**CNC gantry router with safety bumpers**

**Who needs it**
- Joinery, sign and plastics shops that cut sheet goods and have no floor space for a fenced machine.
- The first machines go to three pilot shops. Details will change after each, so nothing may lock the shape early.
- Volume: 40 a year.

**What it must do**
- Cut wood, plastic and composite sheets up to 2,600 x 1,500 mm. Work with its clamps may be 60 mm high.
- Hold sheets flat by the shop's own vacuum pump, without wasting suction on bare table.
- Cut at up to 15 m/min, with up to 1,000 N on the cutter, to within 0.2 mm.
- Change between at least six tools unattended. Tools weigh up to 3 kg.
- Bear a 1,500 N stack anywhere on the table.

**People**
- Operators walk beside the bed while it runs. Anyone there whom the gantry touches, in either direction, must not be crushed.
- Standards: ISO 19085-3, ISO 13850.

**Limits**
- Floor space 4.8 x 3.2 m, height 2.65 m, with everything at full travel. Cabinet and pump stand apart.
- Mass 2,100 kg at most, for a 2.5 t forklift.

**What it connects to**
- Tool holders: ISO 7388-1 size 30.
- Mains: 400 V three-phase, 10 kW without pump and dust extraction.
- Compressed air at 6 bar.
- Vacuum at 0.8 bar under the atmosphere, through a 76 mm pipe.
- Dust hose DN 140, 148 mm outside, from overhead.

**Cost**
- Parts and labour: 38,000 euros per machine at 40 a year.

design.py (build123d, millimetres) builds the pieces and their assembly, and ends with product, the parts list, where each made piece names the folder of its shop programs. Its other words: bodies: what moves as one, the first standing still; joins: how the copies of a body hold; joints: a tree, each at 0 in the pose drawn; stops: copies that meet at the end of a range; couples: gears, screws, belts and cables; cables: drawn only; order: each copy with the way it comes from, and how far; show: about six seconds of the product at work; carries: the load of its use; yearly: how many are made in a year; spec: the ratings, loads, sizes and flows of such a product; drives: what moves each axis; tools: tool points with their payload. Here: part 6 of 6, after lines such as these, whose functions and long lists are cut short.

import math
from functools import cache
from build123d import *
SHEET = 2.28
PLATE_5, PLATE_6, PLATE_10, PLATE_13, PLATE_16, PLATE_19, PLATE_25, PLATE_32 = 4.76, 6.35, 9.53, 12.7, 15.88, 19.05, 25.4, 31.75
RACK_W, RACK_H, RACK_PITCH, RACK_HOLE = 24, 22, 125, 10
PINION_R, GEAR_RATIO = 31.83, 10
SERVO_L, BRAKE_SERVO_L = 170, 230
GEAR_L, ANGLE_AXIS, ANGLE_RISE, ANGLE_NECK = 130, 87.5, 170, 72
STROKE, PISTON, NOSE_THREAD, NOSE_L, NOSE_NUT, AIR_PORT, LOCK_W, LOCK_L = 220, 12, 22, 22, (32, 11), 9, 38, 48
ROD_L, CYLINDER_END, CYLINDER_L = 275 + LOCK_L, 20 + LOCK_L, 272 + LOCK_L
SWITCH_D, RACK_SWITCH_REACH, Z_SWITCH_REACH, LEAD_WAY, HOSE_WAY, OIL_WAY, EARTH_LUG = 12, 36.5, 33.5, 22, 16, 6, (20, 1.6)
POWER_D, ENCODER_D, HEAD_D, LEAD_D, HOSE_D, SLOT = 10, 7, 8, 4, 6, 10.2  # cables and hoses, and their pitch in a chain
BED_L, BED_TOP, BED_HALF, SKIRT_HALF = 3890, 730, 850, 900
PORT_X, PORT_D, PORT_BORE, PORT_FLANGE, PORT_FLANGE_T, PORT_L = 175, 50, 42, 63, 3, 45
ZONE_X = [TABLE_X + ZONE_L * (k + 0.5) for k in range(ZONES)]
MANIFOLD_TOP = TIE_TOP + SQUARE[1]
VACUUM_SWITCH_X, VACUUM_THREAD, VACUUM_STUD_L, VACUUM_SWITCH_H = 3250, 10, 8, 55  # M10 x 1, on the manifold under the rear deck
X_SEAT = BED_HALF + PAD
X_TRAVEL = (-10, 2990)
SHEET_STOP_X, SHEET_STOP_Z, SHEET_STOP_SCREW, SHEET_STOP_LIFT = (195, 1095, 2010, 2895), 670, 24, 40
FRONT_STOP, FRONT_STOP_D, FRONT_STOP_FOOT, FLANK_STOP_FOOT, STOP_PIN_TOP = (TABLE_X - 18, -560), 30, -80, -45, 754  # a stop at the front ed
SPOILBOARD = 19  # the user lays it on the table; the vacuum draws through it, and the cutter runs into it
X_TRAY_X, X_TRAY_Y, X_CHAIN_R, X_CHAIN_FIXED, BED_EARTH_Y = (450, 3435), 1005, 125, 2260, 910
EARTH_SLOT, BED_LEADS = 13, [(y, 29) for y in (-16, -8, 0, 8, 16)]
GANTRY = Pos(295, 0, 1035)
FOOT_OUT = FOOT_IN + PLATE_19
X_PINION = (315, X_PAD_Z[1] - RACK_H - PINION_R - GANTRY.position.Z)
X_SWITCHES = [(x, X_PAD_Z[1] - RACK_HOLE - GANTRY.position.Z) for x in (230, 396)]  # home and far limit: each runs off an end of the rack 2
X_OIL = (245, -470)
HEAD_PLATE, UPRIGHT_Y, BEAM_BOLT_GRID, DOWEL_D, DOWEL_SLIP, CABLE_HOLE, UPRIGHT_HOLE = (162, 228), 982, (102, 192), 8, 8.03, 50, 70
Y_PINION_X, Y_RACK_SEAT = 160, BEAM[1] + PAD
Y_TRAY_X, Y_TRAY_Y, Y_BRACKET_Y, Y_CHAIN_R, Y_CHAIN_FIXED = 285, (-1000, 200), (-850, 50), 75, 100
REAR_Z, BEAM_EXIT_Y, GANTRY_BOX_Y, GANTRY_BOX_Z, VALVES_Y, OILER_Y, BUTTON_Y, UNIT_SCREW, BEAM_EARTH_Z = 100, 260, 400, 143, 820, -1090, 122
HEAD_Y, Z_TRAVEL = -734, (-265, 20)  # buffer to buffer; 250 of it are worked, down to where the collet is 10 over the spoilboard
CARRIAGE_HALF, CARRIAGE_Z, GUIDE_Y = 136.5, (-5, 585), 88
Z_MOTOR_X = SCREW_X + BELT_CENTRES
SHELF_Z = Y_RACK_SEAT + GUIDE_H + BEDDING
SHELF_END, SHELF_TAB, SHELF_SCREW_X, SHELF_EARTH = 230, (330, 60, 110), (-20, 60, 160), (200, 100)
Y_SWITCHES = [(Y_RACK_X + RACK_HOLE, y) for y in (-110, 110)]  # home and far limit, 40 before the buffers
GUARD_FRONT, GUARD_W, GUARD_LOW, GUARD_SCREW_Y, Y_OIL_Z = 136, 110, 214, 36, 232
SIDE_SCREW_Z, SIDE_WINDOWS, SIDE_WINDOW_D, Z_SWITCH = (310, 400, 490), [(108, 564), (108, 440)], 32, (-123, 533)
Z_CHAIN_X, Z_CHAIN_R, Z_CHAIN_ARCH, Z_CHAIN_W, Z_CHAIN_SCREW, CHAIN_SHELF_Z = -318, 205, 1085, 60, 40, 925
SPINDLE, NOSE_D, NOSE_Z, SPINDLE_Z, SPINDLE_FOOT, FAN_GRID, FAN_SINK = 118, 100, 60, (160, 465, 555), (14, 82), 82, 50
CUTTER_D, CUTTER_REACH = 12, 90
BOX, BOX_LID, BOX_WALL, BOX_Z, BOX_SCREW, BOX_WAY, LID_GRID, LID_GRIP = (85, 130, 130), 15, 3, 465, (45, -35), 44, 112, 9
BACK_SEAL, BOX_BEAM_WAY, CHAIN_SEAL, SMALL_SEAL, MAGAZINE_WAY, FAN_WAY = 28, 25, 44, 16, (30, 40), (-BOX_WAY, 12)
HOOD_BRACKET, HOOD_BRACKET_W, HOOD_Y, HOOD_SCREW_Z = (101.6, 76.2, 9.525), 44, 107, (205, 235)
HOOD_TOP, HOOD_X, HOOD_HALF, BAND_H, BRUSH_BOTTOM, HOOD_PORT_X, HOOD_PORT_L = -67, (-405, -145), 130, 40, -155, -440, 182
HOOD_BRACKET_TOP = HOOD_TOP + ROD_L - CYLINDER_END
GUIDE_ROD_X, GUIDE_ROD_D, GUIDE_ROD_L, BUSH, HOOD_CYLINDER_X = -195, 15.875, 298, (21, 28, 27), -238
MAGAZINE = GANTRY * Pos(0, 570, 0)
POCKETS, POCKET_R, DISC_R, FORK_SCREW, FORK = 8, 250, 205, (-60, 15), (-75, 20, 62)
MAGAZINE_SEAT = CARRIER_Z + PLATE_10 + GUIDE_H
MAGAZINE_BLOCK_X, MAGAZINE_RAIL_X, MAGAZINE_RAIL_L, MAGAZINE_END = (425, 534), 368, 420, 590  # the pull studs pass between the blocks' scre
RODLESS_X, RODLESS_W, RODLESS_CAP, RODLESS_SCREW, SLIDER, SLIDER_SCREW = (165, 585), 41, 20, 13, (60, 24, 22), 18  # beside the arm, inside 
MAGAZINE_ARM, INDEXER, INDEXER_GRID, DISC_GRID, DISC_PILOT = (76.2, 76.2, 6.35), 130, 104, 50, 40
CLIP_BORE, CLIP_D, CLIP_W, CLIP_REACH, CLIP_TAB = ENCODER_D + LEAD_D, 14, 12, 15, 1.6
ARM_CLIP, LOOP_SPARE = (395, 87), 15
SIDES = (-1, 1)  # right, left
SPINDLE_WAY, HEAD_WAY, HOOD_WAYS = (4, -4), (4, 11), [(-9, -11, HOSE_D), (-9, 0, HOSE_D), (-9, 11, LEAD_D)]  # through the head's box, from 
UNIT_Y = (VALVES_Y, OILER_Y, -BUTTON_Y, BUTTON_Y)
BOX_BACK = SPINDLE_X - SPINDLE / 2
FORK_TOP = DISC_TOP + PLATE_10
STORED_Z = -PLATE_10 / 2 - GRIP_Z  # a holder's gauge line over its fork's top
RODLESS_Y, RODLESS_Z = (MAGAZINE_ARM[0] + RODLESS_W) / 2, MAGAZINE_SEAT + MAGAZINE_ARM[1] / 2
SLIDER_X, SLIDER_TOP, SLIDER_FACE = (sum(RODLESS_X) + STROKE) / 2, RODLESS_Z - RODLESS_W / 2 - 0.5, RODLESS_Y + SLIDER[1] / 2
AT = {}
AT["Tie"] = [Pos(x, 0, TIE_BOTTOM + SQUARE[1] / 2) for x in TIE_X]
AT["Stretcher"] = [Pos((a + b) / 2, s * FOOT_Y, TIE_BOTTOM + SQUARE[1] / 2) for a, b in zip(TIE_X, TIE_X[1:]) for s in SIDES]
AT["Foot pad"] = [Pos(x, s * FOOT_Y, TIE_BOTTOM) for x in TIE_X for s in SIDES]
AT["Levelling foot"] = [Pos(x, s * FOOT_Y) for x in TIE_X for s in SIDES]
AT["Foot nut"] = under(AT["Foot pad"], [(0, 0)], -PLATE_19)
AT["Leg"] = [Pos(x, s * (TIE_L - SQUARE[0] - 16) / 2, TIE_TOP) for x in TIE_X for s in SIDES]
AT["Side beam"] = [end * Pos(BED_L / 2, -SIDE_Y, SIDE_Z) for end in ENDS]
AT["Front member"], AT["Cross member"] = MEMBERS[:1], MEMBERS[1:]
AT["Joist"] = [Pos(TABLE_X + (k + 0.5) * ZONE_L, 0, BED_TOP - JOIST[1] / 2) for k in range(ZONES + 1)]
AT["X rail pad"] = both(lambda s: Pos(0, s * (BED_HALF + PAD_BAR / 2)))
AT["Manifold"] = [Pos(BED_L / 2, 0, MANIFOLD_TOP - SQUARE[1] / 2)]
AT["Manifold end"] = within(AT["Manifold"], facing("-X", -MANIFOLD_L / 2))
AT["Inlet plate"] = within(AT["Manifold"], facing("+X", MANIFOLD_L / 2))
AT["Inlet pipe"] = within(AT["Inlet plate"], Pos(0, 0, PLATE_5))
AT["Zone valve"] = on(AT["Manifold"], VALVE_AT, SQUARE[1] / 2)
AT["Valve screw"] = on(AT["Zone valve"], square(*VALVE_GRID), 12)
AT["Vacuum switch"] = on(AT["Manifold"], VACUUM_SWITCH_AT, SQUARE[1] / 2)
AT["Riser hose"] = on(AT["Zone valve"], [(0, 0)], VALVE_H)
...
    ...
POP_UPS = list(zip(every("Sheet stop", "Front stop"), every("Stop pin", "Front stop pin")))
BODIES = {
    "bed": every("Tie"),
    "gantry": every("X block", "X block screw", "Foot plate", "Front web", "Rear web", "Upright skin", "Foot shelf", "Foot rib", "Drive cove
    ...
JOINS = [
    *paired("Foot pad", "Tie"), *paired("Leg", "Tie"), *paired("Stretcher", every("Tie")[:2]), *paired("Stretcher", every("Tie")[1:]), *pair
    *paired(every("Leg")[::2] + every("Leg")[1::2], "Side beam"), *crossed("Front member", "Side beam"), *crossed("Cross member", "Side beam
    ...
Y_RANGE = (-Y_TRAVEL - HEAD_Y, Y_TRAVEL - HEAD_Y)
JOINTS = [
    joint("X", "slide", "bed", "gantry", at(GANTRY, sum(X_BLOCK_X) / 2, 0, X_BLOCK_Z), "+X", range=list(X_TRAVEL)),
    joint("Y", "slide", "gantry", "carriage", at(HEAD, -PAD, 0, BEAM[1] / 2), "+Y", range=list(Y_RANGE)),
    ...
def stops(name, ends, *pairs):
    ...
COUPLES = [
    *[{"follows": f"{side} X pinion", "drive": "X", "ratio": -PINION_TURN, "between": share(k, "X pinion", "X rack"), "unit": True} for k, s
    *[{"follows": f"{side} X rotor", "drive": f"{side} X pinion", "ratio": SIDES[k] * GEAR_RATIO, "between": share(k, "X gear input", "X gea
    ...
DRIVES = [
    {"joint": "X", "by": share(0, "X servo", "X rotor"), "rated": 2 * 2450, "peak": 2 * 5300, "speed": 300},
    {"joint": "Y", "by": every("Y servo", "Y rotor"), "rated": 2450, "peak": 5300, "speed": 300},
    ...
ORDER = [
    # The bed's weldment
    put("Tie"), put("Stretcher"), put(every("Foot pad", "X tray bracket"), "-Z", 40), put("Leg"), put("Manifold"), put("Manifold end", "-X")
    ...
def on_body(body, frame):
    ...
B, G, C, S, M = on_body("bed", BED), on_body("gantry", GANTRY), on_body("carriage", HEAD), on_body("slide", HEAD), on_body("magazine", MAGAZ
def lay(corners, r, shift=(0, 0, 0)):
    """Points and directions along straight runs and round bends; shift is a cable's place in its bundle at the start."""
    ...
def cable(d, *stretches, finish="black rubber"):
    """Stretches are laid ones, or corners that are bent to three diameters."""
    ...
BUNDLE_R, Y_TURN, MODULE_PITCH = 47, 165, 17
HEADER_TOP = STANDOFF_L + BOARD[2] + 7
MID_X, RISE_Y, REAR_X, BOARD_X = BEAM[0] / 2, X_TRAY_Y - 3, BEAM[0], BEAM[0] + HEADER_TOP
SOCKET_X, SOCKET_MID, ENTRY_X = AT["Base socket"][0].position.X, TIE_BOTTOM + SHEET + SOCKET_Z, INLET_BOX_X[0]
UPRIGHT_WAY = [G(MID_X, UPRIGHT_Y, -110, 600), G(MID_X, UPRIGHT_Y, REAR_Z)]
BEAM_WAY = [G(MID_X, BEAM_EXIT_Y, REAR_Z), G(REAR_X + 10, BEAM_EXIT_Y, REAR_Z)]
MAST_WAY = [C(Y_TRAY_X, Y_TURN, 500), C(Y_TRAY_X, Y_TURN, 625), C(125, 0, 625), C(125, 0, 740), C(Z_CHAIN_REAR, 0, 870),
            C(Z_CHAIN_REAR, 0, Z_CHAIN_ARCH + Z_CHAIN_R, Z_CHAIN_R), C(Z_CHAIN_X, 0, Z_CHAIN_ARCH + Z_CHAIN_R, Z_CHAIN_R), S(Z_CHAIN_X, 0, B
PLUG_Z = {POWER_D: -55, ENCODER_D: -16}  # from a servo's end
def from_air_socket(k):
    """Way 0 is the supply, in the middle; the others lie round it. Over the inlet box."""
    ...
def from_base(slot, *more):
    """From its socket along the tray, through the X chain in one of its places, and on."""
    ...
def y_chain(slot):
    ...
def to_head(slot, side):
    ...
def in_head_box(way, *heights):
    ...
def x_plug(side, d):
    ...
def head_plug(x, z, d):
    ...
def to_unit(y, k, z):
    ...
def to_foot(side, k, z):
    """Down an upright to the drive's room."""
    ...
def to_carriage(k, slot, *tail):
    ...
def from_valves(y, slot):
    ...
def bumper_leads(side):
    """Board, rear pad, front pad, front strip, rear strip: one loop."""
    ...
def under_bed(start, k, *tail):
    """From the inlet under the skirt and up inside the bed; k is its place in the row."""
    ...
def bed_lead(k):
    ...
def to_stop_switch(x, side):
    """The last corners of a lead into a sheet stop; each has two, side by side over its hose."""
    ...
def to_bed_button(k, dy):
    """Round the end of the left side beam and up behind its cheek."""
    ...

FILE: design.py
def to_magazine_switch(k):
    (dy, out), (x, y, z) = MAGAZINE_WAY, (GANTRY.inverse() * AT["Magazine switch"][k]).position
    way_y, low, over = GANTRY_BOX_Y + dy + 3 * SIDES[k], 45 + 5 * k, 125 + 5 * k
    return [G(BOARD_X, GANTRY_BOX_Y - 14 + 15 * k, GANTRY_BOX_Z), G(REAR_X + out, GANTRY_BOX_Y - 14 + 15 * k, GANTRY_BOX_Z), G(REAR_X + out, way_y, GANTRY_BOX_Z - 40), G(REAR_X + out, way_y, low),
            G(REAR_X + out, 505 - 5 * k, low), G(REAR_X + out, 505 - 5 * k, over), G(REAR_X + out, y, over), G(x, y, over), G(x, y, z + 6)]


def magazine_loop(dy, *tail):
    """Through the arm's clip, round a half circle that rolls half as far as the magazine runs, and through the carrier's clip; dy is its place in the clips."""
    top, low = [(MAGAZINE.inverse() * clip * Pos(0, CLIP_REACH, CLIP_D / 2)).position + Vector(0, dy, 0) for clip in AT["Cable clip"]]
    r, arm = math.hypot(top.Y - low.Y, top.Z - low.Z) / 2, on_body("gantry", MAGAZINE)
    back = low.X + LOOP_SPARE + r
    return [arm(LOOP_ENTRY, top.Y, top.Z), arm(back, top.Y, top.Z, r), arm(back, low.Y, low.Z, r), *[M(x, y or low.Y, z or low.Z) for x, y, z in tail]]


def oil_line(k, *way):
    return [G(REAR_X, OILER_Y + 4.5 * k, REAR_Z - 6), G(MID_X - 30 + 4.5 * k, OILER_Y + 4.5 * k, REAR_Z - 6), *way]


def to_x_pinion(side):
    (x, z), down_x, down_y, teeth_y = X_OIL, MID_X + 18, side * (UPRIGHT_Y + 12), side * (X_SEAT + RACK_W / 2)
    return oil_line(side, G(MID_X - 30 + 4.5 * side, down_y, REAR_Z - 6), G(down_x, down_y, 45), G(down_x, down_y, -60), G(down_x, side * (RISE_Y + 14), -380), G(down_x, side * (RISE_Y + 14), z),
                    G(x, side * 975, z), G(x, teeth_y, z), G(X_PINION[0] - PINION_R, teeth_y, z))


def earth_lug(k, body, *way):
    """A wire's way into the barrel of an earth lug, in the lug's own frame."""
    lug = on_body(body, AT["Earth lug"][k])
    return [lug(*corner) for corner in (*way, (EARTH_LUG[0] + 20, 0, 3.5), (EARTH_LUG[0], 0, 3.5))]


def hood_hoses(k):
    """The k-th hood line from the valve island through the chains and the head's box to a tee, and on to both cylinders."""
    (dx, dy, d), (slot, z, out) = HOOD_WAYS[k], HOOD_LINES[k]
    tee = S(Z_CHAIN_X + dx, dy, BOX_Z - 90 - 8 * k)
    branches = [[tee, S(Z_CHAIN_X + dx, s * HOOD_Y, BOX_Z - 90 - 8 * k), *[S(HOOD_CYLINDER_X - x, s * HOOD_Y, HOOD_BRACKET_TOP + z) for x in (50, out)]] for s in SIDES]
    return [cable(d, from_valves((5, 5, -3)[k], slot), y_chain(slot), lay(MAST_WAY, BUNDLE_R, (0, (-9, 9, 15)[k], 0)), [*in_head_box((dx, dy), 85), tee]), *[cable(d, branch) for branch in branches]]


AIR, OIL, EARTH = "#1f5fbf plastic", "#c9a24a plastic", "#8fae1b plastic"

Y_SERVO_END, Z_SERVO_END = SHELF_Z + PLATE_19 + GEAR_L + SERVO_L, CARRIAGE_Z[1] - BRAKE_SERVO_L
HEAD_BOARD_X, TERMINAL_TOP, FRONT_STOP_END = BOX_BACK - HEADER_TOP, 350, BED_TOP + SHEET + FRONT_STOP_FOOT - 8
HOOD_LINES = [(4, CYLINDER_L - AIR_PORT, 14), (0, LOCK_L + AIR_PORT, 14), (14, LOCK_L / 2, LOCK_W / 2)]  # down, up and lock: place in the chain, and the port's height and reach
MAGAZINE_AIR_Y, MAGAZINE_AIR_Z, SLIDER_MID = MAGAZINE.position.Y + RODLESS_Y, RODLESS_Z, SLIDER_TOP - SLIDER[2] / 2
LOOP_ENTRY, INDEXER_PLUG_X, BLOCK_GAP_X, OVER_ARM = ARM_CLIP[0] - 35, 380, sum(MAGAZINE_BLOCK_X) / 2, MAGAZINE_SEAT + MAGAZINE_ARM[1] + 8
(X_HOME, X_LIMIT, X_SWITCH_Z), Y_SWITCH_END = (X_SWITCHES[0][0], *X_SWITCHES[1]), SHELF_Z + PLATE_19 + 14
CABLES = [
    # Spindle, and the head's board
    cable(POWER_D, to_head(5, -1), in_head_box(SPINDLE_WAY, 85, TERMINAL_TOP - BOX_Z)),
    cable(HEAD_D, to_head(6, 1), [*in_head_box(HEAD_WAY, 85, 33), S(HEAD_BOARD_X + 5, HEAD_WAY[1], BOX_Z + 33)]),
    cable(LEAD_D, [S(HEAD_BOARD_X, 25, BOX_Z - 10), S(Z_CHAIN_X - 20, 25, BOX_Z - 10), S(Z_CHAIN_X - 20, -FAN_WAY[0], BOX_Z + FAN_WAY[1]), S(BOX_BACK + 3, -FAN_WAY[0], BOX_Z + FAN_WAY[1])]),
    cable(LEAD_D, [S(HEAD_BOARD_X, HEAD_WAY[1], BOX_Z - 24), *in_head_box(HEAD_WAY, -24, -85), S(Z_CHAIN_X + HEAD_WAY[0], 160, BOX_Z - 85), S(HOOD_CYLINDER_X, 160, BOX_Z - 85), S(HOOD_CYLINDER_X, HOOD_Y + 25, BOX_Z - 85)]),
    # Servos: power and encoder
    *[cable(d, from_base(slot), [G(MID_X, RISE_Y, -300), *x_plug(1, d)]) for d, slot in ((POWER_D, 0), (ENCODER_D, 3))],
    *[cable(d, from_base(slot, *UPRIGHT_WAY, G(MID_X, -UPRIGHT_Y, REAR_Z), G(MID_X, -UPRIGHT_Y, -50)), [G(MID_X, -RISE_Y, -120), *x_plug(-1, d)]) for d, slot in ((POWER_D, 9), (ENCODER_D, 8))],
    *[cable(d, from_base(slot, *UPRIGHT_WAY, *BEAM_WAY), y_chain(slot), head_plug(x, z, d)) for d, slot, x, z in (
        (POWER_D, 1, Y_PINION_X, Y_SERVO_END + PLUG_Z[POWER_D]), (ENCODER_D, 2, Y_PINION_X, Y_SERVO_END + PLUG_Z[ENCODER_D]),
        (POWER_D, 10, Z_MOTOR_X, Z_SERVO_END - PLUG_Z[POWER_D]), (ENCODER_D, 11, Z_MOTOR_X, Z_SERVO_END - PLUG_Z[ENCODER_D]))],
    # Control and indexer
    cable(POWER_D, from_base(7, *UPRIGHT_WAY, G(MID_X, 620, REAR_Z)), [G(MID_X, 540, REAR_Z + 20), G(MID_X, GANTRY_BOX_Y + BOX_WAY, GANTRY_BOX_Z),
          G(REAR_X + 62, GANTRY_BOX_Y + BOX_WAY, GANTRY_BOX_Z), G(REAR_X + 62, GANTRY_BOX_Y - 20, GANTRY_BOX_Z + 38), G(BOARD_X, GANTRY_BOX_Y - 20, GANTRY_BOX_Z + 38)]),
    cable(ENCODER_D, from_base(4, *UPRIGHT_WAY, *BEAM_WAY), [G(220, BEAM_EXIT_Y + 10, REAR_Z), G(330, BEAM_EXIT_Y + 10, REAR_Z, 80),
          *magazine_loop(-LEAD_D / 2, *[(INDEXER_PLUG_X, y, z) for y, z in ((None, None), (-115, None), (-115, -55), (-30, -55))])]),
    # The gantry board's leads
    *[cable(LEAD_D, to_unit(y, k, z)) for y, k, z in zip(UNIT_Y, (2, 2, 3, 3), (-10, -25, -10, -10))],
    *[cable(LEAD_D, to_foot(s, 0, -25) + [G(X_HOME, s * 965, X_SWITCH_Z), G(X_HOME, s * (FOOT_OUT + 14), X_SWITCH_Z)]) for s in SIDES],
    *[cable(LEAD_D, [G(x, s * y, z) for x, y, z in ((X_HOME, FOOT_OUT + 14, X_SWITCH_Z), (X_HOME, 958, X_SWITCH_Z), (X_HOME, 958, -552), (X_LIMIT, 958, -552), (X_LIMIT, 958, X_SWITCH_Z),
                                                    (X_LIMIT, FOOT_OUT + 14, X_SWITCH_Z))]) for s in SIDES],
    *bumper_leads(-1), *bumper_leads(1), *[cable(LEAD_D, to_magazine_switch(k)) for k in range(2)],
    to_carriage(4, 3, C(Y_TRAY_X, 110, 335), C(Y_TRAY_X - 40, Y_SWITCHES[0][1], 335), C(*Y_SWITCHES[0], 335), C(*Y_SWITCHES[0], Y_SWITCH_END)),
    cable(LEAD_D, [C(*Y_SWITCHES[0], Y_SWITCH_END), C(*Y_SWITCHES[0], 320), C(85, -60, 320), C(85, 60, 320), C(*Y_SWITCHES[1], 320), C(*Y_SWITCHES[1], Y_SWITCH_END)]),
    *[to_carriage(5 + k, 8 + 4 * k, C(Y_TRAY_X + 15, Y_TURN, 480), C(Y_TRAY_X + 15, Y_TURN, 590), C(210, s * 105, 590), C(SIDE_WINDOWS[0][0], s * 105, SIDE_WINDOWS[0][1]), C(SIDE_WINDOWS[0][0], s * 160, SIDE_WINDOWS[0][1]),
                  C(Z_SWITCH[0], s * 182, Z_SWITCH[1]), C(Z_SWITCH[0], s * (CARRIAGE_HALF + PLATE_10 + 14), Z_SWITCH[1])) for k, s in enumerate(SIDES)],
    # Earth: bed, beam, carriage
    cable(LEAD_D, bed_lead(0), [B(*bed_lead(0)[-1][1]), B(ENTRY_X - 40, X_TRAY_Y + BED_LEADS[0][0], SOCKET_MID + BED_LEADS[0][1]), B(ENTRY_X - 40, BED_EARTH_Y, SOCKET_MID + BED_LEADS[0][1]),
                                *earth_lug(0, "bed", (EARTH_LUG[0] + 80, 0, 3.5, 40))], finish=EARTH),
    cable(LEAD_D, from_base(EARTH_SLOT, *UPRIGHT_WAY, *BEAM_WAY), earth_lug(1, "gantry", (8, 50, 20), (8, 50, 45), (62, 20, 45), (62, 0, 3.5)), finish=EARTH),
    cable(LEAD_D, earth_lug(1, "gantry", (75, 30, 60), (60, 0, 3.5))[::-1], y_chain(EARTH_SLOT), [C(Y_TRAY_X + 20, Y_TURN - 5, 330), C(Y_TRAY_X + 20, Y_TURN - 5, 360), *earth_lug(2, "carriage", (65, 10, 60))], finish=EARTH),
    # Oil
    *[cable(LEAD_D, to_x_pinion(s), finish=OIL) for s in SIDES],
    cable(LEAD_D, oil_line(0, G(MID_X - 30, BEAM_EXIT_Y - 19, REAR_Z - 6), G(REAR_X + 40, BEAM_EXIT_Y - 19, REAR_Z - 6)), y_chain(7),
          [C(Y_TRAY_X, 110, 320), C(SHELF_END + 11, 0, 320), C(SHELF_END + 11, 0, Y_OIL_Z), C(Y_PINION_X + PINION_R + 2, 0, Y_OIL_Z)], finish=OIL),
    # Air: supply, the loose sleeve with the spindle's three hoses, hood down, up and locks, magazine back, out and brake
    cable(8, from_base(12, *UPRIGHT_WAY, G(MID_X, VALVES_Y + 90, REAR_Z)), [G(MID_X + 40, VALVES_Y, REAR_Z + 5), G(REAR_X, VALVES_Y, REAR_Z + 5)], finish=AIR),
    cable(POWER_D, from_valves(-3, 9), y_chain(9), [C(Y_TRAY_X - 20, Y_TURN, 500), C(Y_TRAY_X - 20, Y_TURN, 640), C(140, 25, 640), C(140, 25, 725), C(10, 0, 725),
          C(-25, 0, 870, 300), C(-120, 0, 1010, 300), C(-285, 0, 1125, 45), S(-285, 0, 640), S(-268, 0, 600), S(-268, 0, SPINDLE_Z[2])]),
    *[hose for k in range(len(HOOD_LINES)) for hose in hood_hoses(k)],
    *[cable(HOSE_D, [G(REAR_X + 15 + 8 * k, VALVES_Y - 60, REAR_Z), G(REAR_X + 15 + 8 * k, MAGAZINE_AIR_Y + 75, REAR_Z), G(x, MAGAZINE_AIR_Y + 55, MAGAZINE_AIR_Z), G(x, MAGAZINE_AIR_Y + RODLESS_W / 2, MAGAZINE_AIR_Z)], finish=AIR)
      for k, x in enumerate((RODLESS_X[0] + RODLESS_CAP / 2, RODLESS_X[1] - RODLESS_CAP / 2))],
    cable(LEAD_D, [G(REAR_X + 31, VALVES_Y - 60, REAR_Z), G(REAR_X + 31, VALVES_Y - 90, REAR_Z), G(330, VALVES_Y - 90, OVER_ARM, 40), G(330, MAGAZINE.position.Y - MAGAZINE_ARM[0] / 2, OVER_ARM),
                   *magazine_loop(ENCODER_D / 2, (BLOCK_GAP_X, None, None), (BLOCK_GAP_X, RODLESS_Y, None), (SLIDER_X + 60, RODLESS_Y, None), (SLIDER_X + 60, RODLESS_Y, SLIDER_MID),
                                  (SLIDER_X + SLIDER[0] / 2, RODLESS_Y, SLIDER_MID))], finish=AIR),
    # Bed: tool setter, stop buttons, the sheet stops' switches and hoses, zone valves, vacuum switch
    cable(LEAD_D, *under_bed(bed_lead(1), 0, (BED_L - SHEET_STOP_X[1], 700, None), (BED_L - SHEET_STOP_X[1], 700, SHEET_STOP_Z), (BED_L - SHEET_STOP_X[1], BED_HALF, SHEET_STOP_Z))),
    cable(LEAD_D, *under_bed(bed_lead(2), 10, (None, 700, 500), *to_bed_button(1, 0))),
    cable(LEAD_D, [B(*corner) for corner in to_bed_button(1, 6)[::-1] + to_bed_button(0, 6)]),
    cable(LEAD_D, *under_bed(bed_lead(3), 11, (None, -690, None), *to_stop_switch(SHEET_STOP_X[-1], 1))),
    *[cable(LEAD_D, [B(*corner) for corner in to_stop_switch(b, -1)[::-1] + to_stop_switch(a, 1)]) for a, b in zip(SHEET_STOP_X, SHEET_STOP_X[1:])],
    cable(LEAD_D, [B(*corner) for corner in to_stop_switch(SHEET_STOP_X[0], -1)[::-1] + [(FRONT_STOP[0] + 3.5, FRONT_STOP[1], z) for z in (450, FRONT_STOP_END)]]),
    *[cable(HOSE_D, *under_bed(from_air_socket(1 + k), 1 + k, (None, -700, None), (x, -700, None), (x, -700, SHEET_STOP_Z - 2.5), (x, -BED_HALF, SHEET_STOP_Z - 2.5)), finish=AIR) for k, x in enumerate(SHEET_STOP_X)],
    cable(HOSE_D, *under_bed(from_air_socket(9), 9, (None, FRONT_STOP[1], None), *[(FRONT_STOP[0] - 2.5, FRONT_STOP[1], z) for z in (None, FRONT_STOP_END)]), finish=AIR),
    *[cable(HOSE_D, *under_bed(from_air_socket(5 + k), 5 + k, (None, 260, None), (x + PORT_X, 260, None), (x + PORT_X, 140, None)), finish=AIR) for k, x in enumerate(ZONE_X)],
    cable(LEAD_D, *under_bed(bed_lead(4), 12, (None, 0, None), (VACUUM_SWITCH_X, 0, None), (VACUUM_SWITCH_X, 0, MANIFOLD_TOP + VACUUM_SWITCH_H))),
]

CUTTING_Z = round(BED_TOP + PLATE_25 + SPOILBOARD - GANTRY.position.Z - NOSE_Z + CUTTER_REACH)
CUTTING_HOOD = round(NOSE_Z - CUTTER_REACH + 19 - BRUSH_BOTTOM)  # the brush on a 19 sheet that is cut through
CHANGE_Z = round(FORK_TOP + STORED_Z - NOSE_Z, 1)  # the holder's groove level with the fork's ridge
RAISED = {f"sheet stop {k + 1}": SHEET_STOP_LIFT for k in range(len(POP_UPS))}

product = {
    "name": "Gantry CNC router with safety bumpers",
    "yearly": 40,
    "pieces": PIECES,
    "bodies": BODIES,
    "joins": JOINS,
    "joints": JOINTS,
    "stops": [
        *stops("X", X_TRAVEL, ("Foot plate-1", "X buffer-1"), ("Foot plate-1", "X buffer-2")),
        *stops("Y", Y_RANGE, ("Carriage plate-1", "Y buffer-1"), ("Carriage plate-1", "Y buffer-2")),
        *stops("Z", Z_TRAVEL, ("Nut housing-1", "Z buffer-1"), ("Slide plate-1", "Z buffer-3")),
        *stops("hood", (0, STROKE), ("Hood piston-1", "Hood cylinder-1")), *stops("magazine", (0, STROKE), ("Magazine piston-1", "Magazine cylinder-1")),
        *[stop for name, pair in zip(RAISED, POP_UPS) for stop in stops(name, (0, SHEET_STOP_LIFT), pair[::-1])],
    ],
    "couples": COUPLES,
    "drives": DRIVES,
    "tools": [{"on": "Spindle shaft-1", "at": origin("Spindle shaft"), "payload_kg": 3}],
    "cables": CABLES,
    "order": ORDER,
    "carries": [{"on": every("Table plate"), "newtons": 1500}],
    "show": [
        {"move": {**RAISED, "hood": CUTTING_HOOD, "X": 400, "Y": 150}, "seconds": 0.8},
        {"move": {**dict.fromkeys(RAISED, 0), "Z": CUTTING_Z, "spindle": 720}, "seconds": 0.8},
        {"move": {"X": 2000, "spindle": 3600}, "seconds": 2.2, "steady": True},
        {"move": {"Y": MAGAZINE.position.Y - HEAD_Y, "spindle": 5760}, "seconds": 1.6, "steady": True},
        {"move": {"Z": CHANGE_Z, "hood": STROKE, "carousel": 360 / POCKETS}, "seconds": 0.5},
        {"move": {"magazine": STROKE - 20}, "seconds": 0.8},
    ],
    "spec": {
        "grams": 1850000,
        "volts": 400, "watts": 10000,
        # Each zone's vacuum, 0.8 bar under the atmosphere, from its port to where the manifold opens into the pump's pipe
        "flows": [{"of": "air", "bar": 0.8, "in": at(port, 0, 0, -10), "out": at(AT["Inlet pipe"][0], 0, 0, -20), "bore": 40} for port in AT["Vacuum port"][::-1]],
    },
}
